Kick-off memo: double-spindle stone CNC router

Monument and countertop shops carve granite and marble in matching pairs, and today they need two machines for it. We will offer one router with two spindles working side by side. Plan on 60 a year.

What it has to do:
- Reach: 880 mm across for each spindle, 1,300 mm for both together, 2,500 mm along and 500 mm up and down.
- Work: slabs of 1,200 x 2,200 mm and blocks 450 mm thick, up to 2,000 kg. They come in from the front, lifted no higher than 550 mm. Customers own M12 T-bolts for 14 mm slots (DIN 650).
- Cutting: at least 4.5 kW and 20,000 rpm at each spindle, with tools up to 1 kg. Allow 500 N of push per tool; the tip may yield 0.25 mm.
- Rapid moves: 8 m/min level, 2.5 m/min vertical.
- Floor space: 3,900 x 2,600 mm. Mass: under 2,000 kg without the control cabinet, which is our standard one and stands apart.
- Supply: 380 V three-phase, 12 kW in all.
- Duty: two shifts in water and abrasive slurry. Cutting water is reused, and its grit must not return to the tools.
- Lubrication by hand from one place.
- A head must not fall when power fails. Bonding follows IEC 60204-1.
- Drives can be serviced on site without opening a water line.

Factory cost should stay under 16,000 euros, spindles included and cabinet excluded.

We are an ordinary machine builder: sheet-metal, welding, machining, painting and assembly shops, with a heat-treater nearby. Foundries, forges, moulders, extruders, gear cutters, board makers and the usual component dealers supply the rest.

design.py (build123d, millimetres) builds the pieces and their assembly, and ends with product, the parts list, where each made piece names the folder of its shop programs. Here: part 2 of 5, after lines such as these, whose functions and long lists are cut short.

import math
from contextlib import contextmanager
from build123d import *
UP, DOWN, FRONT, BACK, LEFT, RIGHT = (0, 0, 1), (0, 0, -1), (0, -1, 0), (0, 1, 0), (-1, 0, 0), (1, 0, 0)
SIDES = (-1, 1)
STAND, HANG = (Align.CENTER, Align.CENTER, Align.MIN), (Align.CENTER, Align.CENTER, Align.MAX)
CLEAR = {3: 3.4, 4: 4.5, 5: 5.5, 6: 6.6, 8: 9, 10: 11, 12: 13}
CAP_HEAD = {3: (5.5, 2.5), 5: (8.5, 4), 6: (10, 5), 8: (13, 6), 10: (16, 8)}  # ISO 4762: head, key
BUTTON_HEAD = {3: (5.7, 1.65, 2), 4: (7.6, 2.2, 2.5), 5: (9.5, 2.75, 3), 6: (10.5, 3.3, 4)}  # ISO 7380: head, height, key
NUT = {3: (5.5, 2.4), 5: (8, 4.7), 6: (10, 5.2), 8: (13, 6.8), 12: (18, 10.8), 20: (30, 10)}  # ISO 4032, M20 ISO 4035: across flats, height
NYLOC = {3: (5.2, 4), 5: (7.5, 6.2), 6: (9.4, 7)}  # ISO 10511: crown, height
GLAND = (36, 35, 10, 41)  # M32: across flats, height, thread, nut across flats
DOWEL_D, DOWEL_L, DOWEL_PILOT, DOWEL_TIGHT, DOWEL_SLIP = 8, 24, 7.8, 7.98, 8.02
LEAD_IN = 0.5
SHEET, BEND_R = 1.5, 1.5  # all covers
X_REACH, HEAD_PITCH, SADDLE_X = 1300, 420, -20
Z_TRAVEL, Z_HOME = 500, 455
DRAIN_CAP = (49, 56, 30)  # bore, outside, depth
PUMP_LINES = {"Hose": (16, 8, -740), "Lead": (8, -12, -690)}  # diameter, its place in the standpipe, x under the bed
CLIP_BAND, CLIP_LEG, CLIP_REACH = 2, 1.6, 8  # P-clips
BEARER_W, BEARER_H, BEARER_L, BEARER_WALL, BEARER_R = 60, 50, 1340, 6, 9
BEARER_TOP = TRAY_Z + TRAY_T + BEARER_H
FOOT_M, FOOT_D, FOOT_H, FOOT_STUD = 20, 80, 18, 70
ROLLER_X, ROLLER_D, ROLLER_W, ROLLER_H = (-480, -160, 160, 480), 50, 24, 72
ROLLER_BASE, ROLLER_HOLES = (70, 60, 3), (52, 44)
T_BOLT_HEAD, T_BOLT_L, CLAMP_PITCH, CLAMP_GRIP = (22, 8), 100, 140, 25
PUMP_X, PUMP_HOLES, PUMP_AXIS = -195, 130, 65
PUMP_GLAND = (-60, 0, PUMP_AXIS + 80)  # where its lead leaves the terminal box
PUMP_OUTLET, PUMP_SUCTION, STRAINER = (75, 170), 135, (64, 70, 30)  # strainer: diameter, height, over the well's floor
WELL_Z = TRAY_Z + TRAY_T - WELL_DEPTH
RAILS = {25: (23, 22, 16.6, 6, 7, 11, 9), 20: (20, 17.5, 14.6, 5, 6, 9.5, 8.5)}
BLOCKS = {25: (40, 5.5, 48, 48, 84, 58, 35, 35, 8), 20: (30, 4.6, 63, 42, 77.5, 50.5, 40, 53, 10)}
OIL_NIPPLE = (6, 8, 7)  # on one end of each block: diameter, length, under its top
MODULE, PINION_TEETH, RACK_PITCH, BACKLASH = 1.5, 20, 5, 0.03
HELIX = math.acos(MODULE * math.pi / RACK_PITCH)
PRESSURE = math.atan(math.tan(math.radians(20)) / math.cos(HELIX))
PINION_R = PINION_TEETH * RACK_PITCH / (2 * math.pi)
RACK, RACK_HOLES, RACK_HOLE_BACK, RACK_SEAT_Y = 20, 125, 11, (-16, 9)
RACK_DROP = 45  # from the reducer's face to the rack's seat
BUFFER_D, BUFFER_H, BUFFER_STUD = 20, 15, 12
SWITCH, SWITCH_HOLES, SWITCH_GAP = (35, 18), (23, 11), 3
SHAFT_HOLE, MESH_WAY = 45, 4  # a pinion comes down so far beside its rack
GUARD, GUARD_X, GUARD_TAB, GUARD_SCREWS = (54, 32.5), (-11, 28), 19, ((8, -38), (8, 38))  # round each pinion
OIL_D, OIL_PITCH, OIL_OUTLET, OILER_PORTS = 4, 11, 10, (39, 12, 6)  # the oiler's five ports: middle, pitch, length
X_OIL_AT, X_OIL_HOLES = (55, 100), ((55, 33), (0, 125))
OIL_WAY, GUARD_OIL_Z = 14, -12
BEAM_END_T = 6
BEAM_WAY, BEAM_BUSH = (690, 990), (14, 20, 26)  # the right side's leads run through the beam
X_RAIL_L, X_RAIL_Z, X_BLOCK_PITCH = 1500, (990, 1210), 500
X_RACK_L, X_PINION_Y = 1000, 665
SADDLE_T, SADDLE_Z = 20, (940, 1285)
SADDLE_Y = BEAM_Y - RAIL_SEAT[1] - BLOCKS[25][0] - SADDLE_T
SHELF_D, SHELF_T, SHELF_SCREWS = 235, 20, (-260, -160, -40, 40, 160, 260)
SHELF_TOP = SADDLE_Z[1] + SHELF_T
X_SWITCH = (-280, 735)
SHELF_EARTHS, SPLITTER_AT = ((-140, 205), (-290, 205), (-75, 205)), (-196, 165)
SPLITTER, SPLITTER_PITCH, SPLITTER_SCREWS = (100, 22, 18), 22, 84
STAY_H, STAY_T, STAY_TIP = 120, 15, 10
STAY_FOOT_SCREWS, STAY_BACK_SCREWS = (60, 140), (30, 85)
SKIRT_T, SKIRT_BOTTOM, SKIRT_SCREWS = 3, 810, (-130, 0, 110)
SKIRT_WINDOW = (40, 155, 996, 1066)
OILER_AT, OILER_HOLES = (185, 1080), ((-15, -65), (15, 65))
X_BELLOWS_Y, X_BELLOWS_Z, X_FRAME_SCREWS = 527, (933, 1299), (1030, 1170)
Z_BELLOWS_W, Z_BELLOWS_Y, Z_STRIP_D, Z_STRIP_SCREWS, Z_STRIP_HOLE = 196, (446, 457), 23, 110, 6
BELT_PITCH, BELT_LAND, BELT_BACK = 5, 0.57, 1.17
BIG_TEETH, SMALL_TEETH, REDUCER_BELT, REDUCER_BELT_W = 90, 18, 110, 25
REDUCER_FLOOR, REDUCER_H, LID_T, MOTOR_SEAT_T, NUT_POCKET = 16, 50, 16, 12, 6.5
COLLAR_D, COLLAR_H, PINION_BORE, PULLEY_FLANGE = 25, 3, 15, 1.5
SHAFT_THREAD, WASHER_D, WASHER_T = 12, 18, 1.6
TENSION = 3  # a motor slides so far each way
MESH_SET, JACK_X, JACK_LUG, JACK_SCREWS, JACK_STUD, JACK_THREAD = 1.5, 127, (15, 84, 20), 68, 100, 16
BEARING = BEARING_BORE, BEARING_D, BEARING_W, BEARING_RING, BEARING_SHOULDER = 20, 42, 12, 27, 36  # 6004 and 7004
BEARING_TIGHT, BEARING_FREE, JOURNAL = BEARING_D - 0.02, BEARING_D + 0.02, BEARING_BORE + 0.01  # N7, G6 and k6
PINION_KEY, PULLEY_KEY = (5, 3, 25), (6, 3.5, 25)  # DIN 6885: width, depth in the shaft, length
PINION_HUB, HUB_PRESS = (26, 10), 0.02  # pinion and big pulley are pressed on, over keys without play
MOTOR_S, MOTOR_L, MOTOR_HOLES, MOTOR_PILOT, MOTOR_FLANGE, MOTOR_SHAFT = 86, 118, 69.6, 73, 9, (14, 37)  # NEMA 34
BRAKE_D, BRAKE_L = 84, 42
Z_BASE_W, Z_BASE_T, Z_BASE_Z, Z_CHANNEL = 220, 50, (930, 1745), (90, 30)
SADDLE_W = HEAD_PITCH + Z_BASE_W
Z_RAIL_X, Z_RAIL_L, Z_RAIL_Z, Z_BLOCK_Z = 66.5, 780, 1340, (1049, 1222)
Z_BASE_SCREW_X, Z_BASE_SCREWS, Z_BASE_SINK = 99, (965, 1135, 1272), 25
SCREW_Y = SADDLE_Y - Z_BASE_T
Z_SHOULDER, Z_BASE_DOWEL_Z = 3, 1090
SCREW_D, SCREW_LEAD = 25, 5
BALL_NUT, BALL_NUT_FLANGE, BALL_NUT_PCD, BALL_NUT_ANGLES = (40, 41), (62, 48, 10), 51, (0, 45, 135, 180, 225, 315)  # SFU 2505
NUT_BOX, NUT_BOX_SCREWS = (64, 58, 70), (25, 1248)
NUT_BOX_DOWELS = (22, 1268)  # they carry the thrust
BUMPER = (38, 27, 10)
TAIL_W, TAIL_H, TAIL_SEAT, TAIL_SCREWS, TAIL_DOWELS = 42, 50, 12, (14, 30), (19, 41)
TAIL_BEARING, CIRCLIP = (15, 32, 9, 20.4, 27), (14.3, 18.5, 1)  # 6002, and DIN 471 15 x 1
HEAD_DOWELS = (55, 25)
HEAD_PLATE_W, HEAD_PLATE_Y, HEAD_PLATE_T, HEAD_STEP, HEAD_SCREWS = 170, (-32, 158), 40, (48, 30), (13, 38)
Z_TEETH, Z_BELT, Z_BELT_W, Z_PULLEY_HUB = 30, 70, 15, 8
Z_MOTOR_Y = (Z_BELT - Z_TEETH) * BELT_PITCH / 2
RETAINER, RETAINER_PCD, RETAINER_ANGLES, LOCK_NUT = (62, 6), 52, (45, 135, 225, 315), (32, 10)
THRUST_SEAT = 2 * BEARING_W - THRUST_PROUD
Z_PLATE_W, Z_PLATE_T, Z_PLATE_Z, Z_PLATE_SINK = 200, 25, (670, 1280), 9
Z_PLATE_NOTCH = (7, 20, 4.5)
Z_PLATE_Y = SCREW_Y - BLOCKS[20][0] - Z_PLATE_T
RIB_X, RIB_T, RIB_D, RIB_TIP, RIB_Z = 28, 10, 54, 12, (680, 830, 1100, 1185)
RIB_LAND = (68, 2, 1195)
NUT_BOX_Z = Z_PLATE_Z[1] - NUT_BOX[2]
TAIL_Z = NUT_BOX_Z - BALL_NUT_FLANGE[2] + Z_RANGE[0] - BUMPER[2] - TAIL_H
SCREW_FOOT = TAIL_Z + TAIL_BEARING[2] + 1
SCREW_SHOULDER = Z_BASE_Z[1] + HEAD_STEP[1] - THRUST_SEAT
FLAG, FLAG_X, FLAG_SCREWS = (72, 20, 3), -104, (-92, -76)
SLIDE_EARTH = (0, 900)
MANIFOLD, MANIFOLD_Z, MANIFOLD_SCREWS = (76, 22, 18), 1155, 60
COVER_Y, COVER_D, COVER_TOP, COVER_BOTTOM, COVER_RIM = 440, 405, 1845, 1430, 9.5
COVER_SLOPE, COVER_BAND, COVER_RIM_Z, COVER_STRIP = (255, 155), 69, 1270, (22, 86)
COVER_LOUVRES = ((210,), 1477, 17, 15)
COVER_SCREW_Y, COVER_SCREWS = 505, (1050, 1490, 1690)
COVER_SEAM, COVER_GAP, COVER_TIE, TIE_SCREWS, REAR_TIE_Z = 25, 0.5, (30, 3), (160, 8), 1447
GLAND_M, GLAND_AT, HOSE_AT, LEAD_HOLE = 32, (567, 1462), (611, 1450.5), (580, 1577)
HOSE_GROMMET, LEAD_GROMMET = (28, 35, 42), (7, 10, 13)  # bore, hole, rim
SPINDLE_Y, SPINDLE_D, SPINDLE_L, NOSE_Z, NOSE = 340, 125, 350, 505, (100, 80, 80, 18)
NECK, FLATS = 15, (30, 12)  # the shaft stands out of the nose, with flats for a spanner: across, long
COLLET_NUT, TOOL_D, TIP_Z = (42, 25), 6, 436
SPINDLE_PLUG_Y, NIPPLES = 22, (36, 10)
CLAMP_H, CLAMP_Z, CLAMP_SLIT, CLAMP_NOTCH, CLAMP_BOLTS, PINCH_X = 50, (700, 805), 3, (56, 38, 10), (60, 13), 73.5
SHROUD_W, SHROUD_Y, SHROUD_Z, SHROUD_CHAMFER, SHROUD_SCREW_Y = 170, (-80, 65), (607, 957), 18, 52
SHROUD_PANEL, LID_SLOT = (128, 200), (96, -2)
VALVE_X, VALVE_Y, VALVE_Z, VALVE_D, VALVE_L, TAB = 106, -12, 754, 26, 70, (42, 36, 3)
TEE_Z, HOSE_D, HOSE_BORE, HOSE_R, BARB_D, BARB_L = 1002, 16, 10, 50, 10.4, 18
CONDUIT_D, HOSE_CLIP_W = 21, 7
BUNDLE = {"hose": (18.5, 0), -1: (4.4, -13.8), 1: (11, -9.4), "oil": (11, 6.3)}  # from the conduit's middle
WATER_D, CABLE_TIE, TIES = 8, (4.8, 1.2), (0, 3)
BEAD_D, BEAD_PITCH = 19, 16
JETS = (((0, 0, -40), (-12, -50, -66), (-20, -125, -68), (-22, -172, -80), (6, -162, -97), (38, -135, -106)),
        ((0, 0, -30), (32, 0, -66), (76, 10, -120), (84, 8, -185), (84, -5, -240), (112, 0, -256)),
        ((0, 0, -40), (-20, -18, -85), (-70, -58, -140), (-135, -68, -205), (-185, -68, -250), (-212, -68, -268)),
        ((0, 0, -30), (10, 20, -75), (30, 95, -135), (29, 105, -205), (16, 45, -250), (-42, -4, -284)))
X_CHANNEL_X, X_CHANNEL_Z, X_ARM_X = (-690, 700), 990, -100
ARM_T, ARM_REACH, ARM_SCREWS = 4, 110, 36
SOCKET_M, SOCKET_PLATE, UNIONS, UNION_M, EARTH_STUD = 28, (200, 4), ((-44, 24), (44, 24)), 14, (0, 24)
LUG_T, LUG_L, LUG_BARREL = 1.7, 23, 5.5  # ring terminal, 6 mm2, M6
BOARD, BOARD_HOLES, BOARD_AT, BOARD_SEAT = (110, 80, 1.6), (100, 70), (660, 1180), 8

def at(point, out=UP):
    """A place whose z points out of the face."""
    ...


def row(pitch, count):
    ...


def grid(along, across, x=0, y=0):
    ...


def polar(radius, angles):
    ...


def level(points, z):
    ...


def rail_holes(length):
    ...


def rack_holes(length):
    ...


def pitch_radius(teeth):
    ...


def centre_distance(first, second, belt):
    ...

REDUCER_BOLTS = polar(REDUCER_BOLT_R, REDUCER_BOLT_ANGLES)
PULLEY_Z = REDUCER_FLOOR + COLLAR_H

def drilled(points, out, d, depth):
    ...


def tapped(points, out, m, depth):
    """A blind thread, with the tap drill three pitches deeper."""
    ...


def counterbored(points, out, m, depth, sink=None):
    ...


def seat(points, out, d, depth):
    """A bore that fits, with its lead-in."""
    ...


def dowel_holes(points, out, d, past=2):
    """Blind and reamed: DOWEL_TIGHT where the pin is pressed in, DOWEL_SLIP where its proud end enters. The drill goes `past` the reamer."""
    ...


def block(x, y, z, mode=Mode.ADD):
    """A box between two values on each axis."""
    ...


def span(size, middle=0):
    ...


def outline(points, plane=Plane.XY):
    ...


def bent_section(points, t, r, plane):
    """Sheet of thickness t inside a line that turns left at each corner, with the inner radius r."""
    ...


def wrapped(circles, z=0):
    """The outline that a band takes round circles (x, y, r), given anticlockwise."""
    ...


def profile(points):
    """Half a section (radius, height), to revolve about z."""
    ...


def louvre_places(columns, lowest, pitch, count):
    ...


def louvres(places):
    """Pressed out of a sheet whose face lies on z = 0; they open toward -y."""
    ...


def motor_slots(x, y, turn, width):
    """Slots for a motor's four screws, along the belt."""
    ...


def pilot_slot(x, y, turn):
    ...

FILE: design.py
def pinion_shaft_steps():
    """Diameter and upper end of each step, from the pinion's end at 0.5 - RACK_DROP."""
    return [(PINION_BORE + HUB_PRESS, RACK + PINION_HUB[1] - RACK_DROP), (BEARING_BORE - 0.2, REDUCER_FLOOR - BEARING_W), (JOURNAL, REDUCER_FLOOR), (COLLAR_D, PULLEY_Z), (JOURNAL, REDUCER_H + BEARING_W)]


KEYWAYS = ((PINION_KEY, PINION_BORE, RACK + PINION_HUB[1] - RACK_DROP - PINION_KEY[2] / 2 - 1), (PULLEY_KEY, BEARING_BORE, (PULLEY_Z + REDUCER_H) / 2))


def make_pinion_shaft():
    start = low = 0.5 - RACK_DROP
    with BuildPart() as shaft:
        for d, high in pinion_shaft_steps():
            with Locations((0, 0, low)):
                Cylinder(d / 2, high - low, align=STAND)
            low = high
        ends = shaft.edges().filter_by(GeomType.CIRCLE).sort_by(Axis.Z)
        chamfer([ends[0], ends[-1]], LEAD_IN)
        tapped([(0, 0, start)], DOWN, 6, SHAFT_THREAD)
        for (wide, deep, long), d, z in KEYWAYS:
            with BuildSketch(Plane.YZ.offset(d / 2 - deep)):
                with Locations((0, z)):
                    SlotOverall(long, wide, 90)
            extrude(amount=wide, mode=Mode.SUBTRACT)
    return shaft.part


# ---------------------------------------------------------------- the saddle and its two Z bases
def make_saddle():
    low, high = SADDLE_Z
    with BuildPart() as saddle:
        block(span(SADDLE_W), (0, high - low), (0, SADDLE_T))
        counterbored([p for x in span(X_BLOCK_PITCH) for z in X_RAIL_Z for p in level(grid(*BLOCKS[25][6:8], x, z - low), SADDLE_T)], UP, 6, SADDLE_T)
        drilled([(x + s * Z_BASE_SCREW_X, z - low, SADDLE_T) for x in span(HEAD_PITCH) for s in SIDES for z in Z_BASE_SCREWS], UP, 8, SADDLE_T)
        dowel_holes([(x, Z_BASE_DOWEL_Z - low, SADDLE_T) for x in span(HEAD_PITCH)], UP, DOWEL_TIGHT)
        tapped([(x, high - low, SADDLE_T / 2) for x in SHELF_SCREWS], BACK, 8, 22)
        for s in SIDES:
            tapped([(s * SADDLE_W / 2, z - low, SADDLE_T / 2) for z in X_FRAME_SCREWS], (s, 0, 0), 5, 12)
    return saddle.part


STAY_X = [x + s * (Z_BASE_W - STAY_T) / 2 for x in span(HEAD_PITCH) for s in SIDES]


def make_shelf():
    pinion = (HEAD_PITCH / 2, X_PINION_Y - SADDLE_Y)
    with BuildPart() as shelf:
        block(span(SADDLE_W), (0, SHELF_D), (0, SHELF_T))
        drilled([(x, SADDLE_T / 2, SHELF_T) for x in SHELF_SCREWS], UP, CLEAR[8], SHELF_T)
        counterbored([(x, y, 0) for x in STAY_X for y in STAY_FOOT_SCREWS], DOWN, 6, SHELF_T)
        drilled([(*pinion, SHELF_T)], UP, SHAFT_HOLE, SHELF_T)
        drilled([(pinion[0] - y, pinion[1] + x, SHELF_T) for x, y in REDUCER_BOLTS], UP, 8, SHELF_T)
        tapped([(pinion[0] - y, pinion[1] + x, 0) for x, y in GUARD_SCREWS], DOWN, 4, 10)
        drilled([(x, SPLITTER_AT[1], SHELF_T) for x in span(SPLITTER_SCREWS, SPLITTER_AT[0])], UP, 5, SHELF_T)
        drilled(level(SHELF_EARTHS, SHELF_T), UP, 6, SHELF_T)
        tapped([(x, X_SWITCH[1] - SWITCH_HOLES[0] - SADDLE_Y, 0) for x in span(SWITCH_HOLES[1], X_SWITCH[0])], DOWN, 3, 8)
        tapped([(x, SHELF_D, SHELF_T / 2) for x in span(ARM_SCREWS, X_ARM_X)], BACK, 6, 14)
        tapped([(pinion[0], SHELF_D, SHELF_T - JACK_LUG[2] / 2)], BACK, 8, JACK_THREAD + 2)
        drilled([(x, X_OIL_AT[1], SHELF_T) for x in span(MANIFOLD_SCREWS, X_OIL_AT[0])], UP, 5, SHELF_T)
        drilled(level(X_OIL_HOLES, SHELF_T), UP, OIL_WAY, SHELF_T)
    return shelf.part


def make_head_stay():
    with BuildPart() as stay:
        extrude(outline([(0, 0), (SHELF_D, 0), (SHELF_D, STAY_TIP), (STAY_TIP, STAY_H), (0, STAY_H)]), STAY_T)
        tapped([(x, 0, STAY_T / 2) for x in STAY_FOOT_SCREWS], FRONT, 6, 14)
        tapped([(0, y, STAY_T / 2) for y in STAY_BACK_SCREWS], LEFT, 6, 17)
    return stay.part


def make_z_base():
    """Its back lies on z = 0, its lower end on y = 0."""
    low, high = Z_BASE_Z
    with BuildPart() as base:
        block(span(Z_BASE_W), (0, high - low), (0, Z_BASE_T))
        block(span(2 * Z_RAIL_X - RAILS[20][0]), (0, high - low), (0, Z_BASE_T + Z_SHOULDER))  # a shoulder for each rail
        block(span(Z_CHANNEL[0]), (0, high - low), (Z_BASE_T - Z_CHANNEL[1], Z_BASE_T + Z_SHOULDER), Mode.SUBTRACT)
        dowel_holes([(0, Z_BASE_DOWEL_Z - low, 0)], DOWN, DOWEL_SLIP)
        dowel_holes([(0, TAIL_Z + z - low, Z_BASE_T - Z_CHANNEL[1]) for z in TAIL_DOWELS], UP, DOWEL_TIGHT)
        dowel_holes([(s * HEAD_DOWELS[0], high - low, Z_BASE_T - HEAD_DOWELS[1]) for s in SIDES], BACK, DOWEL_TIGHT)
        tapped([(s * Z_RAIL_X, Z_RAIL_Z + y - low, Z_BASE_T) for s in SIDES for y in rail_holes(Z_RAIL_L)], UP, 5, 13)
        counterbored([(s * Z_BASE_SCREW_X, z - low, Z_BASE_T) for s in SIDES for z in Z_BASE_SCREWS], UP, 8, Z_BASE_T, Z_BASE_SINK)
        counterbored([(s * (Z_BASE_W - STAY_T) / 2, SHELF_TOP + z - low, Z_BASE_T) for s in SIDES for z in STAY_BACK_SCREWS], UP, 6, Z_BASE_T, Z_BASE_SINK)
        counterbored([(s * TAIL_SCREWS[0], TAIL_Z + TAIL_SCREWS[1] - low, 0) for s in SIDES], DOWN, 6, Z_BASE_T - Z_CHANNEL[1])
        tapped([(s * Z_RAIL_X, high - low, Z_BASE_T - y) for s in SIDES for y in HEAD_SCREWS], BACK, 8, 18)
        for s in SIDES:
            tapped([(s * Z_BASE_W / 2, z - low, SADDLE_Y - COVER_SCREW_Y) for z in COVER_SCREWS], (s, 0, 0), 5, 12)
    return base.part


def motor_recess():
    with BuildSketch() as recess:
        with Locations((0, Z_MOTOR_Y)):
            RectangleRounded(MOTOR_S + 2, MOTOR_S + 2 * TENSION + 2, 10)
    return recess.sketch


def make_head_plate():
    edge, step = HEAD_STEP
    with BuildPart() as plate:
        block(span(HEAD_PLATE_W), HEAD_PLATE_Y, (0, HEAD_PLATE_T))
        block(span(HEAD_PLATE_W), (HEAD_PLATE_Y[0], edge), (step, HEAD_PLATE_T), Mode.SUBTRACT)
        extrude(motor_recess(), HEAD_PLATE_T - MOTOR_SEAT_T, mode=Mode.SUBTRACT)
        extrude(pilot_slot(0, Z_MOTOR_Y, 90), HEAD_PLATE_T, mode=Mode.SUBTRACT)
        extrude(motor_slots(0, Z_MOTOR_Y, 90, CLEAR[6]), HEAD_PLATE_T, mode=Mode.SUBTRACT)
        seat([(0, 0, step)], UP, BEARING_FREE, THRUST_SEAT)
        drilled([(0, 0, step)], UP, BEARING_SHOULDER - 2, THRUST_SEAT + 1)
        drilled([(0, 0, step)], UP, BUMPER[1], step)
        tapped(level(polar(RETAINER_PCD / 2, RETAINER_ANGLES), step), UP, 5, 14)
        drilled([(s * Z_RAIL_X, y, step) for s in SIDES for y in HEAD_SCREWS], UP, CLEAR[8], step)
        dowel_holes([(s * HEAD_DOWELS[0], HEAD_DOWELS[1], 0) for s in SIDES], DOWN, DOWEL_SLIP)
        tapped([(x, Z_BELLOWS_Y[0] + Z_STRIP_D - Z_STRIP_HOLE - SCREW_Y, step) for x in span(Z_STRIP_SCREWS)], UP, 4, 10)
    return plate.part


def make_bearing_retainer():
    with BuildPart() as ring:
        Cylinder(RETAINER[0] / 2, RETAINER[1], align=STAND)
        Hole(BEARING_SHOULDER / 2)
        drilled(level(polar(RETAINER_PCD / 2, RETAINER_ANGLES), RETAINER[1]), UP, CLEAR[5], RETAINER[1])
    return ring.part


def make_tail_block():
    back = Z_CHANNEL[1]
    with BuildPart() as tail:
        block(span(TAIL_W), (-TAIL_W / 2, back), (0, TAIL_H))
        seat([(0, 0, 0)], DOWN, TAIL_BEARING[1] + 0.02, TAIL_SEAT)
        dowel_holes([(0, back, z) for z in TAIL_DOWELS], BACK, DOWEL_SLIP, 0.5)
        drilled([(0, 0, 0)], DOWN, BUMPER[1], TAIL_H)
        tapped([(s * TAIL_SCREWS[0], back, TAIL_SCREWS[1]) for s in SIDES], BACK, 6, 14)
    return tail.part


def make_z_bumper():
    with BuildPart() as ring:
        Cylinder(BUMPER[0] / 2, BUMPER[2], align=STAND)
        Hole(BUMPER[1] / 2)
    return ring.part


def cover_side_blank():
    """x from the cover's front, y from its top; the outside lies on z = 0."""
    down = lambda z: z - COVER_TOP
    zone, (near, far), foot = SHEET + BEND_R, COVER_STRIP, down(X_BELLOWS_Z[0])
    with BuildPart() as side:
        extrude(bent_section([(near, 0), (0, 0), (0, -COVER_RIM)], SHEET, BEND_R, Plane.XZ), COVER_TOP - COVER_RIM_Z, dir=FRONT)
        extrude(outline([(zone, 0), (zone, down(COVER_RIM_Z)), (near, down(COVER_RIM_Z)), (near, foot), (far, foot), (far, down(COVER_BOTTOM)), (COVER_D, down(COVER_BOTTOM)),
                         (COVER_D, -COVER_SLOPE[1]), (COVER_SLOPE[0], 0)]), SHEET, dir=DOWN)
        drilled([(COVER_SCREW_Y - COVER_Y, down(z), 0) for z in COVER_SCREWS], UP, 6.5, SHEET)
    return side.part


def cover_louvres():
    return [(x, z - COVER_TOP) for x, z in louvre_places(*COVER_LOUVRES)]


def right_cover_blank():
    with BuildPart() as side:
        add(cover_side_blank())
        for (y, z), d in ((GLAND_AT, GLAND_M + 0.5), (HOSE_AT, HOSE_GROMMET[1])):
            drilled([(y - COVER_Y, z - COVER_TOP, 0)], UP, d, SHEET)
    return side.part


def make_right_cover_side():
    with BuildPart() as side:
        add(right_cover_blank())
        louvres(cover_louvres())
    return side.part


Z_SWITCH = (Z_PLATE_Y + SWITCH_GAP, Z_BLOCK_Z[1] + Z_HOME)


def left_cover_blank():
    with BuildPart() as side:
        add(mirror(cover_side_blank(), Plane.YZ, mode=Mode.PRIVATE))
        drilled([(COVER_Y - Z_SWITCH[0] - SWITCH_HOLES[0], z - COVER_TOP, 0) for z in span(SWITCH_HOLES[1], Z_SWITCH[1])], UP, CLEAR[3], SHEET)
        drilled([(COVER_Y - LEAD_HOLE[0], LEAD_HOLE[1] - COVER_TOP, 0)], UP, LEAD_GROMMET[1], SHEET)
    return side.part


def make_left_cover_side():
    with BuildPart() as side:
        add(left_cover_blank())
        louvres([(-x, y) for x, y in cover_louvres()])
    return side.part


def make_cover_band():
    line = [(COVER_SEAM, 0), (0, 0), (0, -COVER_BAND)]
    with BuildPart() as band:
        extrude(bent_section(line, SHEET, BEND_R, Plane.YZ), Z_BASE_W / 2, both=True)
        for s in SIDES:
            block((s * (Z_BASE_W / 2 + SHEET - COVER_RIM - 0.2), s * Z_BASE_W), (0, 5), (-COVER_BAND, 0), Mode.SUBTRACT)
    return band.part


def lid_screws():
    """Through the top and through the back of a cover's lid, from the cover's upper front edge."""
    return [([(x, y, z) for x in span(TIE_SCREWS[0])], out) for y, z, out in ((COVER_SEAM + TIE_SCREWS[1], 0, UP), (COVER_D, REAR_TIE_Z + TIE_SCREWS[1] - COVER_TOP, BACK))]


def make_cover_lid():
    line = [(COVER_D, COVER_BOTTOM - COVER_TOP), (COVER_D, -COVER_SLOPE[1]), (COVER_SLOPE[0], 0), (COVER_SEAM + COVER_GAP, 0)]
    with BuildPart() as lid:
        extrude(bent_section(line, SHEET, BEND_R, Plane.YZ), Z_BASE_W / 2 - COVER_GAP, both=True)
        for points, out in lid_screws():
            drilled(points, out, CLEAR[5], SHEET)
    return lid.part


def make_cover_tie():
    with BuildPart() as tie:
        Box(Z_BASE_W, *COVER_TIE, align=STAND)
        drilled([(x, TIE_SCREWS[1], COVER_TIE[1]) for x in span(TIE_SCREWS[0])], UP, 4, COVER_TIE[1])
    return tie.part


# ---------------------------------------------------------------- the Z slides
def plate_notches():
    wide, high, r = Z_PLATE_NOTCH
    with BuildSketch() as notches:
        with Locations(*[(x, Z_PLATE_Z[1] - Z_PLATE_Z[0]) for x in span(Z_PLATE_W)]):
            RectangleRounded(2 * wide, 2 * high, r)
    return notches.sketch


def make_z_plate():
    low, high = Z_PLATE_Z
    front = lambda points: [(x, z - low, Z_PLATE_T) for x, z in points]
    with BuildPart() as plate:
        block(span(Z_PLATE_W), (0, high - low), (0, Z_PLATE_T))
        block(span(RIB_LAND[0]), (0, RIB_LAND[2] - low), (-RIB_LAND[1], 0))
        extrude(plate_notches(), Z_PLATE_T, mode=Mode.SUBTRACT)
        dowel_holes([(s * NUT_BOX_DOWELS[0], NUT_BOX_DOWELS[1] - low, 0) for s in SIDES], DOWN, DOWEL_SLIP)
        dowel_holes(front([(0, z) for z in CLAMP_Z]), UP, DOWEL_TIGHT)
        counterbored(front([p for s in SIDES for z in Z_BLOCK_Z for p in grid(BLOCKS[20][7], BLOCKS[20][6], s * Z_RAIL_X, z)]), UP, 6, Z_PLATE_T, Z_PLATE_SINK)
        counterbored(front([(s * NUT_BOX_SCREWS[0], NUT_BOX_SCREWS[1]) for s in SIDES]), UP, 6, Z_PLATE_T, Z_PLATE_SINK)
        drilled(front([p for z in CLAMP_Z for p in grid(2 * CLAMP_BOLTS[0], 2 * CLAMP_BOLTS[1], 0, z)]), UP, CLEAR[8], Z_PLATE_T)
        tapped(front([(x, Z_BLOCK_Z[1]) for x in FLAG_SCREWS]), UP, 4, 10)
        tapped(front([SLIDE_EARTH]), UP, 6, 14)
        tapped(front([(x, MANIFOLD_Z) for x in span(MANIFOLD_SCREWS)]), UP, 5, 14)
        drilled(front([(s * Z_RAIL_X, MANIFOLD_Z - 20) for s in SIDES]), UP, 11, Z_PLATE_T)
        tapped([(x, high - low, Z_PLATE_T - Z_STRIP_HOLE) for x in span(Z_STRIP_SCREWS)], BACK, 4, 10)
    return plate.part


def make_z_rib():
    low, deep_from, deep_to, high = (z - RIB_Z[0] for z in RIB_Z)
    with BuildPart() as rib:
        extrude(outline([(low, 0), (high, 0), (high, RIB_TIP), (deep_to, RIB_D), (deep_from, RIB_D), (low, RIB_TIP)]), RIB_T, dir=UP)
    return rib.part


def make_nut_housing():
    front = -BLOCKS[20][0]
    with BuildPart() as housing:
        block(span(NUT_BOX[0]), (front, front + NUT_BOX[1]), (0, NUT_BOX[2]))
        seat([(0, 0, 0)], DOWN, BALL_NUT[0] + 0.04, BALL_NUT[1] + 1)
        drilled([(0, 0, NUT_BOX[2])], UP, BUMPER[1], NUT_BOX[2])
        tapped(level(polar(BALL_NUT_PCD / 2, BALL_NUT_ANGLES), 0), DOWN, 6, 17)
        tapped([(s * NUT_BOX_SCREWS[0], front, NUT_BOX_SCREWS[1] - NUT_BOX_Z) for s in SIDES], FRONT, 6, 16)
        dowel_holes([(s * NUT_BOX_DOWELS[0], front, NUT_BOX_DOWELS[1] - NUT_BOX_Z) for s in SIDES], FRONT, DOWEL_TIGHT)
    return housing.part


def clamp_outline():
    half, front, back = SHROUD_W / 2 - SHEET, SHROUD_Y[0] + SHEET, Z_PLATE_Y - SPINDLE_Y
    x, y, r = CLAMP_NOTCH
    with BuildSketch() as sketch:
        Polygon((-x, front), (x, front), (x, -y), (half, -y), (half, back), (-half, back), (-half, -y), (-x, -y), align=None)
        fillet([v for v in sketch.vertices() if abs(abs(v.X) - x) + abs(v.Y + y) < 0.01], r)
    return sketch.sketch


def make_spindle_clamp():
    half, (x, z) = SHROUD_W / 2 - SHEET, CLAMP_BOLTS
    with BuildPart() as clamp:
        extrude(clamp_outline(), CLAMP_H / 2, both=True)
        seat([(0, 0, CLAMP_H / 2)], UP, SPINDLE_D + 0.04, CLAMP_H)
        block((0, half), span(CLAMP_SLIT), span(CLAMP_H), Mode.SUBTRACT)
        drilled([(PINCH_X, -CLAMP_NOTCH[1], s * z) for s in SIDES], FRONT, CLEAR[8], CLAMP_NOTCH[1])
        tapped([(PINCH_X, CLAMP_SLIT / 2, s * z) for s in SIDES], FRONT, 8, 24)
        tapped([(u, Z_PLATE_Y - SPINDLE_Y, v) for u, v in grid(2 * x, 2 * z)], BACK, 8, 22)
        dowel_holes([(0, Z_PLATE_Y - SPINDLE_Y, 0)], BACK, DOWEL_SLIP, 0.5)
        for s in SIDES:
            tapped([(s * half, SHROUD_SCREW_Y, 0)], (s, 0, 0), 5, 12)
    return clamp.part


def shroud_line(inset=0):
    half, (front, back), c = SHROUD_W / 2 - inset, SHROUD_Y, SHROUD_CHAMFER - inset * 0.5
    return [(-half, back), (-half, front + inset + c), (c - half, front + inset), (half - c, front + inset), (half, front + inset + c), (half, back)]


def make_shroud():
    low, high = SHROUD_Z
    with BuildPart() as shroud:
        extrude(bent_section(shroud_line(), SHEET, BEND_R, Plane.XY), high - low, dir=UP)
        for s in SIDES:
            drilled([(s * SHROUD_W / 2, SHROUD_SCREW_Y, z - low) for z in CLAMP_Z], (s, 0, 0), 6.5, SHEET)
    return shroud.part


def make_shroud_lid():
    with BuildPart() as lid:
        with BuildSketch():
            Polygon(*shroud_line(SHEET), align=None)
            with Locations((0, SHROUD_Y[1])):
                RectangleRounded(LID_SLOT[0], 2 * (SHROUD_Y[1] - LID_SLOT[1]), 8, mode=Mode.SUBTRACT)
        extrude(amount=SHEET)
    return lid.part


def make_shroud_panel():
    with BuildPart() as panel:
        with BuildSketch():
            RectangleRounded(*SHROUD_PANEL, 3, align=(Align.CENTER, Align.MAX))
        extrude(amount=SHEET)
    return panel.part


def make_valve_tab():
    with BuildPart() as tab:
        Box(*TAB, align=HANG)
        fillet(tab.edges().filter_by(Axis.Z).group_by(Axis.X)[-1], 8)
        Hole(7)
    return tab.part


def make_home_flag():
    with BuildPart() as flag:
        with BuildSketch():
            RectangleRounded(*FLAG[:2], 2)
        extrude(amount=FLAG[2])
        drilled([(x - FLAG_X, 0, FLAG[2]) for x in FLAG_SCREWS], UP, CLEAR[4], FLAG[2])
    return flag.part


def make_junction_board():
    with BuildPart() as board:
        Box(*BOARD, align=STAND)
        drilled(level(grid(*BOARD_HOLES), BOARD[2]), UP, 3.2, BOARD[2])
    return board.part


# ---------------------------------------------------------------- bought parts, to their catalogue sizes
def hexagon(across, z=0):
    with BuildSketch(Plane.XY.offset(z)) as sketch:
        RegularPolygon(across / 2, 6, major_radius=False)
    return sketch.sketch


def make_cap_screw(m, length):  # ISO 4762
    head, key = CAP_HEAD[m]
    with BuildPart() as screw:
        revolve(profile([(0, -length), (m / 2, -length), (m / 2, 0), (head / 2, 0), (head / 2, m), (0, m)]), Axis.Z)
        extrude(hexagon(key, m), -0.55 * m, mode=Mode.SUBTRACT)
    return screw.part


def make_button_screw(m, length):  # ISO 7380
    head, high, key = BUTTON_HEAD[m]
    with BuildPart() as screw:
        revolve(profile([(0, -length), (m / 2, -length), (m / 2, 0), (head / 2, 0), (head / 2, 0.2 * high), (0.4 * head, 0.65 * high), (0.65 * key, high), (0, high)]), Axis.Z)
        extrude(hexagon(key, high), -0.6 * high, mode=Mode.SUBTRACT)
    return screw.part


def make_set_screw():  # ISO 4026
    with BuildPart() as screw:
        Cylinder(2, 6, align=HANG)
        extrude(hexagon(2), -2, mode=Mode.SUBTRACT)
    return screw.part


def make_nut(m):  # ISO 4032
    with BuildPart() as nut:
        extrude(hexagon(NUT[m][0]), NUT[m][1])
        Hole(m / 2)
    return nut.part


def make_nyloc_nut(m):  # ISO 10511
    with BuildPart() as nut:
        extrude(hexagon(NUT[m][0]), NUT[m][1])
        Cylinder(NYLOC[m][0] / 2, NYLOC[m][1], align=STAND)
        Hole(m / 2)
    return nut.part


def make_washer(bore, d, t):
    with BuildPart() as washer:
        Cylinder(d / 2, t, align=STAND)
        Hole(bore / 2)
    return washer.part


def make_dowel():  # ISO 2338
    with BuildPart() as pin:
        Cylinder(DOWEL_D / 2, DOWEL_L, align=STAND)
        chamfer(pin.edges().filter_by(GeomType.CIRCLE), 0.6)
    return pin.part


def make_key(wide, deep, long):  # DIN 6885 A
    with BuildPart() as key:
        with BuildSketch(Plane.YZ):
            SlotOverall(long, wide, 90)
        extrude(amount=wide)
    return key.part


def make_inner_ring(bore, d, wide, ring_d, shoulder):
    race = ring_d / 2 - 1.2
    with BuildPart() as ring:
        add(make_washer(bore, ring_d, wide))
        revolve(profile([(race, 3), (d, 3), (d, wide - 3), (race, wide - 3)]), Axis.Z, mode=Mode.SUBTRACT)
    return ring.part


def make_outer_ring(bore, d, wide, ring_d, shoulder):
    race, inner, outer = ring_d / 2 - 1.1, ring_d / 2 + 0.1, shoulder / 2 - 1
    with BuildPart() as ring:
        revolve(profile([(inner, 0.3), (outer, 0.3), (outer, 0), (d / 2, 0), (d / 2, wide), (outer, wide), (outer, wide - 0.3), (inner, wide - 0.3),
                         (inner, wide - 3.05), (race, wide - 3.05), (race, 3.05), (inner, 3.05)]), Axis.Z)
    return ring.part


def make_circlip():  # DIN 471
    with BuildPart() as clip:
        add(make_washer(*CIRCLIP))
        block((0, CIRCLIP[1]), span(2.5), (0, CIRCLIP[2]), Mode.SUBTRACT)
    return clip.part


def make_jack_stud():  # DIN 976
    with BuildPart() as stud:
        Cylinder(4, JACK_STUD, align=STAND)
    return stud.part


def make_levelling_foot():
    with BuildPart() as foot:
        revolve(profile([(0, 0), (FOOT_D / 2, 0), (FOOT_D / 2, 6), (20, 10), (10, 10), (10, FOOT_H + FOOT_STUD), (0, FOOT_H + FOOT_STUD)]), Axis.Z)
        extrude(hexagon(30, FOOT_H), -9)
    return foot.part


def make_roller_fork():
    axle, half = ROLLER_H - ROLLER_D / 2, ROLLER_W / 2 + 1
    with BuildPart() as fork:
        with BuildSketch():
            RectangleRounded(*ROLLER_BASE[:2], 5)
            with Locations(*grid(*ROLLER_HOLES)):
                Circle(CLEAR[6] / 2, mode=Mode.SUBTRACT)
        extrude(amount=ROLLER_BASE[2])
        for s in SIDES:
            extrude(profile([(s * x, z) for x, z in ((half, 0), (ROLLER_BASE[0] / 2 - 2, 0), (half + 7, axle - 10), (half + 5, axle + 14), (half, axle + 16))]), 14, both=True)
        with Locations(at((0, 0, axle), RIGHT)):
            Cylinder(4, 2 * half + 18)
    return fork.part


def make_roller_wheel():
    with BuildPart() as wheel:
        with Locations(at((0, 0, 0), RIGHT)):
            Cylinder(ROLLER_D / 2, ROLLER_W)
            fillet(wheel.edges().filter_by(GeomType.CIRCLE), 5)
            Cylinder(7, ROLLER_W + 1.6)
            Hole(4.1)
    return wheel.part


def make_stone(size):
    with BuildPart() as stone:
        Box(*size, align=STAND)
    return stone.part


def make_t_bolt():  # DIN 787, M12 x 14
    with BuildPart() as bolt:
        Box(T_BOLT_HEAD[0], T_BOLT_HEAD[0], T_BOLT_HEAD[1], align=HANG)
        Cylinder(6, T_BOLT_L, align=STAND)
    return bolt.part


def make_pump():
    foot = WELL_Z + STRAINER[2] - BEARER_TOP
    with BuildPart() as pump:
        with Locations(at((0, 0, PUMP_AXIS), FRONT)):
            with Locations((0, 0, -40)):
                Cylinder(54, 140, align=STAND)
            with Locations((0, 0, 100)):
                Cylinder(58, 45, align=STAND)
                fillet(pump.edges().filter_by(GeomType.CIRCLE).sort_by(Axis.Y)[0], 10)
            with Locations((0, 0, -40)):
                Cylinder(48, 60, align=HANG)
        block(span(PUMP_HOLES + 24), span(BEARER_W), (0, 5))
        block(span(60), span(BEARER_W), (0, 20))
        block(span(84), (-70, 20), (PUMP_AXIS + 30, PUMP_AXIS + 115))  # terminal box
        with Locations(at(PUMP_GLAND, LEFT)):
            Cylinder(9, 20, align=HANG)
        with Locations((0, PUMP_OUTLET[0], PUMP_AXIS)):
            Cylinder(16, PUMP_OUTLET[1] - PUMP_AXIS - BARB_L, align=STAND)  # outlet, and its hose barb
            Cylinder(BARB_D / 2, PUMP_OUTLET[1] - PUMP_AXIS, align=STAND)
        drilled([(0, *PUMP_OUTLET)], UP, 7, 2 * BARB_L)
        with Locations(at((0, PUMP_SUCTION, PUMP_AXIS), BACK)):
            Cylinder(15, PUMP_SUCTION - PUMP_OUTLET[0], align=HANG)
        with Locations((0, PUMP_SUCTION, foot)):
            Cylinder(16, PUMP_AXIS + 18 - foot, align=STAND)  # suction pipe, and its strainer
            Cylinder(STRAINER[0] / 2, STRAINER[1], align=STAND)
        drilled([(x, 0, 5) for x in span(PUMP_HOLES)], UP, CLEAR[6], 5)
    return pump.part


def rail_section(size, play=0):
    wide, high, waist = RAILS[size][:3]
    w, n = wide / 2 + play, waist / 2 + play
    half = [(w, -play), (w, high * 0.45), (n, high * 0.58), (n, high * 0.68), (w, high * 0.8), (w, high * 0.95 + play), (w - high * 0.05, high + play)]
    return outline(half + [(-y, z) for y, z in reversed(half)], Plane.YZ)


def make_rail(size, length):
    _, high, _, _, hole, head, sink = RAILS[size]
    with BuildPart() as rail:
        extrude(rail_section(size), length / 2, both=True)
        drilled([(x, 0, high) for x in rail_holes(length)], UP, hole, high)
        drilled([(x, 0, high) for x in rail_holes(length)], UP, head, sink)
    return rail.part


def make_guide_block(size):
    high, gap, wide, body, long, steel, along, across, deep = BLOCKS[size]
    with BuildPart() as carriage:
        block(span(steel), span(body), (gap, high))
        block(span(steel), span(wide), (high - 10, high))
        block(span(long), span(body - 1.5), (gap, high - 1.5))  # end caps and seals
        with Locations(at((-long / 2, 0, high - OIL_NIPPLE[2]), LEFT)):
            Cylinder(OIL_NIPPLE[0] / 2, OIL_NIPPLE[1], align=STAND)
        extrude(rail_section(size, 0.15), long, both=True, mode=Mode.SUBTRACT)
        drilled(level(grid(along, across), high), UP, 6, deep)
    return carriage.part

def make_rack(length):
    """Its pitch line lies on x, its teeth point to +y, and a gap lies at the middle."""
    lean, root, flank = RACK * math.tan(HELIX), -1.25 * MODULE, math.tan(PRESSURE)
    gap = lambda y: RACK_PITCH / 4 + y * flank
    count = int(length / 2 / RACK_PITCH) + 3
    teeth = [(k * RACK_PITCH + u + lean / 2, y) for k in range(-count, count + 1) for u, y in ((-gap(MODULE), MODULE), (-gap(root), root), (gap(root), root), (gap(MODULE), MODULE))]
    with BuildPart() as rack:
        extrude(outline([*teeth, (teeth[-1][0], MODULE - RACK), (teeth[0][0], MODULE - RACK)]), math.hypot(lean, RACK), dir=Vector(-lean, 0, RACK).normalized())
        Box(length, 3 * RACK, 3 * RACK, mode=Mode.INTERSECT)
        counterbored([(x, -RACK_HOLE_BACK, RACK) for x in rack_holes(length)], UP, 6, RACK)
    return rack.part


def keyed_bore(d, wide, deep, long, play=0.02):
    """A bore along z with a keyway toward +x, for a key that sits so deep in its shaft."""
    Cylinder((d + play) / 2, 2 * long, mode=Mode.SUBTRACT)
    block((0, d / 2 - deep + wide + 0.3), span(wide + play), span(2 * long), Mode.SUBTRACT)


def make_pinion():
    base, twist = PINION_R * math.cos(PRESSURE), math.degrees(RACK * math.tan(HELIX) / PINION_R)
    involute = lambda a: math.tan(a) - a
    half = lambda r: (RACK_PITCH / 2 - BACKLASH) / (2 * PINION_R) + involute(PRESSURE) - involute(math.acos(min(base / r, 1)))
    radii = (PINION_R - 1.25 * MODULE, base, PINION_R, PINION_R + MODULE)
    flank = [(r, math.degrees(half(r))) for r in radii]
    tooth = [(r, -a) for r, a in flank] + flank[::-1]
    ring = lambda turn, z: outline([p for k in range(PINION_TEETH) for r, a in tooth for p in polar(r, [k * 360 / PINION_TEETH + a + turn])], Plane.XY.offset(z))
    with BuildPart() as pinion:
        loft([ring(twist * (0.5 - k / 4), RACK * k / 4) for k in range(5)])
        with Locations((0, 0, RACK)):
            Cylinder(PINION_HUB[0] / 2, PINION_HUB[1], align=STAND)
        keyed_bore(PINION_BORE, *PINION_KEY[:2], RACK + PINION_HUB[1], 0)
    return pinion.part


def pulley_section(teeth, z):
    """HTD 5M; a groove lies on +x."""
    r = pitch_radius(teeth) - BELT_LAND
    groove = [(r, -1.7), (r - 2.2, -1), (r - 2.2, 1), (r, 1.7)]
    return outline([p for k in range(teeth) for q, u in groove for p in polar(q, [k * 360 / teeth + math.degrees(u / q)])], Plane.XY.offset(z))


def flange(teeth, z):
    with Locations((0, 0, z)):
        Cylinder(pitch_radius(teeth) + 2.5, PULLEY_FLANGE, align=STAND)


def make_big_pulley():
    with BuildPart() as pulley:
        flange(BIG_TEETH, 0)
        extrude(pulley_section(BIG_TEETH, PULLEY_FLANGE), REDUCER_BELT_W + 2)
        drilled([(0, 0, REDUCER_H - PULLEY_Z)], UP, 120, 18)
        Cylinder(20, REDUCER_BELT_W, align=STAND)
        Cylinder(COLLAR_D / 2, REDUCER_H - PULLEY_Z, align=STAND)  # bears on the inner ring; the keyway opens through it
        keyed_bore(JOURNAL - HUB_PRESS, *PULLEY_KEY[:2], REDUCER_H, 0)
    return pulley.part


SET_SCREW_R = MOTOR_SHAFT[0] / 2 + 6
SMALL_HUB_Z = REDUCER_BELT_W + 2 + PULLEY_FLANGE + 4


def make_small_pulley():
    with BuildPart() as pulley:
        extrude(pulley_section(SMALL_TEETH, 0), REDUCER_BELT_W + 2)
        flange(SMALL_TEETH, REDUCER_BELT_W + 2)
        with Locations((0, 0, SMALL_HUB_Z)):
            Cylinder(14, 8)
        keyed_bore(MOTOR_SHAFT[0], *PINION_KEY[:2], REDUCER_H)
        drilled([(0, 14, SMALL_HUB_Z)], BACK, 4, 14)
    return pulley.part


def make_z_pulley(flange_z):  # the screw's is flanged below the belt and the motor's above, so that the belt slips on
    with BuildPart() as pulley:
        Cylinder(14, Z_PULLEY_HUB + PULLEY_FLANGE, align=STAND)
        extrude(pulley_section(Z_TEETH, Z_PULLEY_HUB + PULLEY_FLANGE), Z_BELT_W + 2)
        flange(Z_TEETH, flange_z)
        keyed_bore(MOTOR_SHAFT[0], *PINION_KEY[:2], REDUCER_H)
        drilled([(0, 14, Z_PULLEY_HUB / 2)], BACK, 4, 14)
    return pulley.part


def make_belt(first, second, teeth, wide):
    r1, r2, c = pitch_radius(first), pitch_radius(second), centre_distance(first, second, teeth)
    a = math.asin((r1 - r2) / c)
    wrap, run = r1 * (math.pi / 2 + a), c * math.cos(a)

    def point(s, h):  # s along the upper half from the far side of the first pulley, h outside the pitch line
        side, s = math.copysign(1, s), abs(s)
        if s > teeth * BELT_PITCH / 2:
            side, s = -side, teeth * BELT_PITCH - s
        if s < wrap:
            return -(r1 + h) * math.cos(s / r1), side * (r1 + h) * math.sin(s / r1)
        if s < wrap + run:
            return (r1 + h) * math.sin(a) + (s - wrap) * math.cos(a), side * ((r1 + h) * math.cos(a) - (s - wrap) * math.sin(a))
        turn = math.pi / 2 - a - (s - wrap - run) / r2
        return c + (r2 + h) * math.cos(turn), side * (r2 + h) * math.sin(turn)

    tooth = ((-1.5, -BELT_LAND), (-0.8, -BELT_LAND - 1.9), (0.8, -BELT_LAND - 1.9), (1.5, -BELT_LAND))
    with BuildPart() as belt:
        extrude(wrapped([(0, 0, r1 + BELT_BACK), (c, 0, r2 + BELT_BACK)]), wide, dir=UP)
        extrude(outline([point(k * BELT_PITCH + u, h) for k in range(-teeth // 2, teeth // 2) for u, h in tooth]), wide, dir=UP, mode=Mode.SUBTRACT)
    return belt.part


MOTOR_LEAD = (0, -MOTOR_S / 2 - 10, 10 - MOTOR_L)


def make_motor():
    with BuildPart() as motor:
        Box(MOTOR_S, MOTOR_S, MOTOR_L, align=HANG)
        chamfer(motor.edges().filter_by(Axis.Z), 6)
        with PolarLocations(MOTOR_HOLES / math.sqrt(2), 4, 45):  # room for the screw heads
            with Locations((8, 0, -MOTOR_FLANGE)):
                Box(30, 14, MOTOR_L, align=HANG, mode=Mode.SUBTRACT)
        Cylinder(MOTOR_PILOT / 2, 2, align=STAND)
        with Locations(at(MOTOR_LEAD, FRONT)):
            Cylinder(7, 10, align=HANG)
        drilled(level(grid(MOTOR_HOLES, MOTOR_HOLES), 0), UP, 6.5, MOTOR_FLANGE)
        drilled([(0, 0, 2)], UP, MOTOR_SHAFT[0] + 0.2, 22)
    return motor.part


def make_motor_shaft():  # with its key
    d, long = MOTOR_SHAFT
    with BuildPart() as shaft:
        with Locations((0, 0, long)):
            Cylinder(d / 2, long + 19.8, align=HANG)
        chamfer(shaft.edges().sort_by(Axis.Z)[-1], LEAD_IN)
        with Locations((d / 2 - PINION_KEY[1], 0, long - 12)):
            add(make_key(5, 3, 20))
    return shaft.part


def make_brake():
    with BuildPart() as brake:
        Cylinder(BRAKE_D / 2, BRAKE_L, align=HANG)
        chamfer(brake.edges().sort_by(Axis.Z)[0], 3)
    return brake.part


def make_ball_screw():
    """The shoulder for the fixed bearings lies on z = 0."""
    r, journal, end = SCREW_D / 2, BEARING_BORE / 2, MOTOR_SHAFT[0] / 2
    foot, nut = SCREW_FOOT - SCREW_SHOULDER, 2 * BEARING_W + LOCK_NUT[1] + 0.5
    tail, neck, groove, clip = TAIL_BEARING[0] / 2, CIRCLIP[0] / 2, foot - TAIL_BEARING[2], CIRCLIP[2] + 0.1
    with BuildPart() as screw:
        revolve(profile([(0, groove - 4), (tail, groove - 4), (tail, groove - clip), (neck, groove - clip), (neck, groove), (tail, groove), (tail, foot), (r, foot), (r, 0), (journal, 0),
                         (journal, nut), (end, nut), (end, nut + 28), (0, nut + 28)]), Axis.Z)
        with Locations((end - PINION_KEY[1], 0, nut + 16)):
            add(make_key(5, 3, 20))
    return screw.part


def make_ball_nut():
    with BuildPart() as nut:
        Cylinder(BALL_NUT_FLANGE[0] / 2, BALL_NUT_FLANGE[2], align=HANG)
        Box(*BALL_NUT_FLANGE, align=HANG, mode=Mode.INTERSECT)
        Cylinder(BALL_NUT[0] / 2, BALL_NUT[1], align=STAND)
        Hole(SCREW_D / 2 + 0.2)
        drilled(level(polar(BALL_NUT_PCD / 2, BALL_NUT_ANGLES), 0), UP, CLEAR[6], BALL_NUT_FLANGE[2])
    return nut.part


def make_lock_nut():  # M20 x 1
    d, high = LOCK_NUT
    with BuildPart() as nut:
        Cylinder(BEARING_RING / 2, 1, align=STAND)
        extrude(hexagon(d - 5, 1), high - 1)
        Hole(BEARING_BORE / 2)
    return nut.part


def make_buffer():
    with BuildPart() as buffer:
        Cylinder(BUFFER_D / 2, BUFFER_H, align=STAND)
        fillet(buffer.edges().sort_by(Axis.Z)[-1], 2)
        Cylinder(3, BUFFER_STUD, align=HANG)
    return buffer.part


def make_home_switch():  # its sensing face lies on x = 0
    long, side = SWITCH
    with BuildPart() as switch:
        block((0, long), span(side), (0, side))
        drilled([(SWITCH_HOLES[0], y, side) for y in span(SWITCH_HOLES[1])], UP, CLEAR[3], side)
    return switch.part


def make_spindle():
    """Its nose lies on z = 0."""
    d, long, tip, taper = NOSE
    r = SPINDLE_D / 2
    with BuildPart() as spindle:
        revolve(profile([(17.7, 0), (tip / 2, 0), (tip / 2 + 3, taper), (d / 2 - 3, taper + 6), (d / 2, long), (r - 2, long), (r, long + 2), (r, SPINDLE_L - 2), (r - 2, SPINDLE_L), (0, SPINDLE_L), (0, 80), (17.7, 80)]), Axis.Z)
        with Locations((0, SPINDLE_PLUG_Y, SPINDLE_L)):
            Cylinder(12, 20, align=STAND)
        with Locations(*[(s * NIPPLES[0], NIPPLES[1], SPINDLE_L) for s in SIDES]):
            Cylinder(6, 25, align=STAND)
    return spindle.part


PLUG_L = 115


def make_spindle_plug():
    with BuildPart() as plug:
        revolve(profile([(12, 0), (18, 0), (18, 22), (14, 26), (14, PLUG_L - 30), (16, PLUG_L - 30), (16, PLUG_L), (0, PLUG_L), (0, 16), (12, 16)]), Axis.Z)
    return plug.part


def make_spindle_shaft():  # ER25 taper, M32 x 1.5; its neck begins on z = 0
    with BuildPart() as shaft:
        revolve(profile([(12.5, -20), (16, -20), (16, -2), (17.5, -2), (17.5, NECK + 79.8), (0, NECK + 79.8), (0, 20), (8.8, 20), (8.8, 6)]), Axis.Z)
        for s in SIDES:
            block((s * FLATS[0] / 2, s * FLATS[0]), span(FLATS[0]), (0, FLATS[1]), Mode.SUBTRACT)
    return shaft.part


def make_collet():  # ER25, DIN 6499
    with BuildPart() as collet:
        revolve(profile([(TOOL_D / 2 - 0.01, -29), (9, -29), (12.5, -23), (12.5, -20), (8.8, 6), (TOOL_D / 2 - 0.01, 6)]), Axis.Z)
        with PolarLocations(8, 3):
            with Locations((0, 0, -29)):
                Box(16, 0.6, 28, align=STAND, mode=Mode.SUBTRACT)
    return collet.part


def make_collet_nut():
    d, high = COLLET_NUT
    with BuildPart() as nut:
        revolve(profile([(9, -29), (d / 2 - 3, -29), (d / 2, -26), (d / 2, high - 29), (16, high - 29), (16, -23), (12.5, -23)]), Axis.Z)
        with PolarLocations(d / 2, 6):
            with Locations((0, 0, -29)):
                Box(5, 6, 10, align=STAND, mode=Mode.SUBTRACT)
    return nut.part


def make_engraving_bit():
    with BuildPart() as bit:
        revolve(profile([(0, 0), (0.3, 0), (TOOL_D / 2, 10), (TOOL_D / 2, 60), (0, 60)]), Axis.Z)
    return bit.part


def make_valve():
    r, middle = VALVE_D / 2, VALVE_L / 2
    with BuildPart() as valve:
        revolve(profile([(6.58, 0), (r, 0), (r, 18), (r + 2, 22), (r + 2, VALVE_L - 22), (r, VALVE_L - 18), (r, VALVE_L), (BARB_D / 2, VALVE_L), (BARB_D / 2, VALVE_L + BARB_L),
                         (3.5, VALVE_L + BARB_L), (3.5, 12), (6.58, 12)]), Axis.Z)
        with Locations(at((20, 0, middle), RIGHT)):
            Cylinder(9, 12, align=HANG)
        drilled([(20, 0, middle)], RIGHT, 12.1, 28)
        drilled([(17, 0, middle)], RIGHT, 14.2, 2.2)
    return valve.part


def make_valve_handle():
    with BuildPart() as handle:
        with Locations(at((20, 0, 0), RIGHT)):
            Cylinder(6, 27.9, align=HANG)
            with Locations((0, 0, 0.2)):
                Cylinder(11, 12, align=STAND)
            Cylinder(6, 1, align=STAND)
            with Locations((0, 0, -3.1)):
                Cylinder(7, 2, align=HANG)  # collar on the stem
        extrude(outline([(-4, -31), (4, -31), (8, 0), (4, 31), (-4, 31), (-8, 0)], Plane.YZ.offset(22)), 10)
        Hole(3.5)
    return handle.part


def make_tee():
    with BuildPart() as tee:
        with Locations(at((0, 0, 0), RIGHT)):
            Cylinder(BARB_D / 2, 2 * (14 + BARB_L))
            Cylinder(9, 28)
        Cylinder(7, 14, align=STAND)
        Cylinder(BARB_D / 2, 14 + BARB_L, align=STAND)
        with Locations(at((0, 0, 0), RIGHT)):
            Hole(3.5)
        Cylinder(3, 50, align=STAND, mode=Mode.SUBTRACT)
    return tee.part


def make_splitter():
    with BuildPart() as splitter:
        Box(*SPLITTER, align=STAND)
        with Locations(*[(x, 0, SPLITTER[2]) for x in row(SPLITTER_PITCH, 3)]):
            Cylinder(BARB_D / 2, BARB_L, align=STAND)
        drilled([(x, 0, SPLITTER[2] + BARB_L) for x in row(SPLITTER_PITCH, 3)], UP, 7, BARB_L + SPLITTER[2] / 2)
        with Locations(at((0, 0, SPLITTER[2] / 2), RIGHT)):
            Cylinder(4, 2 * SPLITTER_PITCH + 8, mode=Mode.SUBTRACT)
        drilled([(x, 0, SPLITTER[2]) for x in span(SPLITTER_SCREWS)], UP, CLEAR[5], SPLITTER[2])
    return splitter.part


def make_hose_clip():
    with BuildPart() as clip:
        Cylinder(HOSE_D / 2 + 0.5, HOSE_CLIP_W)
        block((0, HOSE_D / 2 + 3), span(5), span(HOSE_CLIP_W))  # its ear, pinched shut
        Hole(HOSE_D / 2 - 0.2)
    return clip.part


def make_drain_cap():
    bore, d, deep = DRAIN_CAP
    with BuildPart() as cap:
        revolve(profile([(0, -4), (d / 2, -4), (d / 2, deep), (bore / 2, deep), (bore / 2, 0), (0, 0)]), Axis.Z)
    return cap.part


def make_standpipe_cap():
    with BuildPart() as cap:
        add(make_drain_cap())
        for d, x, _ in PUMP_LINES.values():
            drilled([(x, 0, 0)], UP, d, DRAIN_CAP[2])
    return cap.part


def make_cable_tie():
    (wide, t), held = CABLE_TIE, ((0, 0, CONDUIT_D / 2), (*BUNDLE[-1], WATER_D / 2), (*BUNDLE["hose"], HOSE_D / 2))
    with BuildPart() as tie:
        extrude(wrapped([(x, y, r + t) for x, y, r in held]), wide / 2, both=True)
        block((-CONDUIT_D / 2 - 6, 0), span(6), span(wide + 3))  # its head
        extrude(wrapped(list(held)), wide, both=True, mode=Mode.SUBTRACT)
    return tie.part


def make_p_clip(d):
    r = d / 2 + CLIP_BAND
    with BuildPart() as clip:
        block((0, d / 2 + CLIP_REACH + 6), span(12), (0, CLIP_LEG))
        with Locations(at((0, 0, r), BACK)):
            Cylinder(r, 12)
            Cylinder(d / 2, 12, mode=Mode.SUBTRACT)
        drilled([(d / 2 + CLIP_REACH, 0, CLIP_LEG)], UP, 5.3, CLIP_LEG)
    return clip.part


def make_earth_lug():
    """Its wire leaves along +x."""
    with BuildPart() as lug:
        Cylinder(5, LUG_T, align=STAND)
        block((0, 11), span(10), (0, LUG_T))
        with Locations(at((LUG_L - 5, 0, LUG_BARREL / 2 + 0.1), RIGHT)):
            Cylinder(LUG_BARREL / 2, 9, align=HANG)
        Hole(3.2)
    return lug.part


def make_edge_trim():
    wide, high = SKIRT_WINDOW[1] - SKIRT_WINDOW[0], SKIRT_WINDOW[3] - SKIRT_WINDOW[2]
    with BuildPart() as trim:
        for z, t, more in ((-1.5, 1.5, 4), (0, SKIRT_T, 0), (SKIRT_T, 1.5, 4)):
            with BuildSketch(Plane.XY.offset(z)):
                RectangleRounded(wide + 2 * more, high + 2 * more, 8 + more)
                RectangleRounded(wide - 3, high - 3, 6.5, mode=Mode.SUBTRACT)
            extrude(amount=t)
    return trim.part


def make_branch_hose():
    with BuildPart() as hose:
        with BuildLine(Plane.XZ):
            FilletPolyline((14, 0), (VALVE_X, 0), (VALVE_X, VALVE_Z + VALVE_L - TEE_Z), radius=HOSE_R)
        with BuildSketch(Plane.YZ.offset(14)):
            Circle(HOSE_D / 2)
            Circle(HOSE_BORE / 2, mode=Mode.SUBTRACT)
        sweep()
    return hose.part


NOZZLE_L = 28


def jet_joints(number):
    """The ball joints of a segmented hose, and the way that its nozzle points."""
    points = [Vector(0, 0, -16), *map(Vector, JETS[number])]
    path, joints = Edge.make_spline(points), points[:1]
    for point in path.positions([k / 600 for k in range(601)]):
        if (point - joints[-1]).length >= BEAD_PITCH and (points[-1] - point).length > NOZZLE_L - BEAD_PITCH / 2:
            joints.append(joints[-1] + (point - joints[-1]).normalized() * BEAD_PITCH)
    return joints, (joints[-1] - joints[-2]).normalized()


def make_jet_hose(number):
    """Its G1/4 thread stands on z = 0."""
    joints, last = jet_joints(number)
    r = BEAD_D / 2
    with BuildPart() as segment:
        revolve(profile([(3.5, -4), (r - 1.5, -4), (r, 1), (r - 1, 5), (5.8, BEAD_PITCH - 5), (6.3, BEAD_PITCH), (3.2, BEAD_PITCH)]), Axis.Z)
    with BuildPart() as hose:
        Cylinder(6.58, 12, align=STAND)
        Cylinder(6.3, 16, align=HANG)
        extrude(hexagon(19), -7)
        Hole(3.2)
        with Locations(*[at(a, b - a) for a, b in zip(joints, joints[1:])]):
            add(segment.part)
    return hose.part


def make_nozzle():
    with BuildPart() as nozzle:
        revolve(profile([(6.3, -3), (8, -3), (8, 3), (3, NOZZLE_L), (1.6, NOZZLE_L), (3.2, 0), (6.3, 0)]), Axis.Z)
    return nozzle.part


def make_manifold(outlets):
    with BuildPart() as manifold:
        Box(*MANIFOLD, align=STAND)
        chamfer(manifold.edges().filter_by(Axis.Z), 3)
        with Locations(*[at((x, -MANIFOLD[1] / 2, MANIFOLD[2] / 2), FRONT) for x in row(OIL_PITCH, outlets)]):
            Cylinder(4.5, OIL_OUTLET, align=STAND)
        drilled([(x, 0, MANIFOLD[2]) for x in span(MANIFOLD_SCREWS)], UP, CLEAR[5], MANIFOLD[2])
    return manifold.part


def make_oiler():
    with BuildPart() as oiler:
        block(span(46), span(146), (0, 3))
        block(span(46), span(100), (3, 75))
        fillet(oiler.edges().filter_by(Axis.Y).group_by(Axis.Z)[-1], 10)
        with Locations(at((-8, 50, 50), BACK)):
            Cylinder(4, 30, align=STAND)
            with Locations((0, 0, 30)):
                Cylinder(11, 10, align=STAND)
        with Locations(*[at((0, -50, OILER_PORTS[0] + z), FRONT) for z in row(OILER_PORTS[1], 5)]):
            Cylinder(4.5, OILER_PORTS[2], align=STAND)
        drilled(level(OILER_HOLES, 3), UP, CLEAR[5], 3)
    return oiler.part


def panel_fitting(m, head, high, thread, bore):
    """A gland, socket or union: its flange lies on z = 0 and its thread points down."""
    with BuildPart() as fitting:
        extrude(hexagon(head), 6)
        Cylinder(head / 2 - 2, high, align=STAND)
        Cylinder(m / 2, thread, align=HANG)
        Hole(bore / 2)
    return fitting.part


def make_gland():
    return panel_fitting(GLAND_M, *GLAND[:3], CONDUIT_D)


def make_grommet(bore, hole, rim):
    """For sheet whose face lies on z = 0."""
    lip, t = 2, SHEET
    with BuildPart() as grommet:
        revolve(profile([(bore / 2, lip), (rim / 2, lip), (rim / 2, 0), (hole / 2, 0), (hole / 2, -t), (rim / 2, -t), (rim / 2, -t - lip), (bore / 2, -t - lip)]), Axis.Z)
    return grommet.part


def make_cable_bush():
    bore, hole, rim = BEAM_BUSH
    with BuildPart() as bush:
        revolve(profile([(bore / 2, 2), (rim / 2, 2), (rim / 2, 0), (hole / 2 + 0.3, 0), (hole / 2 + 0.3, -BEAM_END_T - 2), (bore / 2, -BEAM_END_T - 2)]), Axis.Z)
    return bush.part


def make_union():
    return panel_fitting(UNION_M, 17, 18, 18, 8.4)
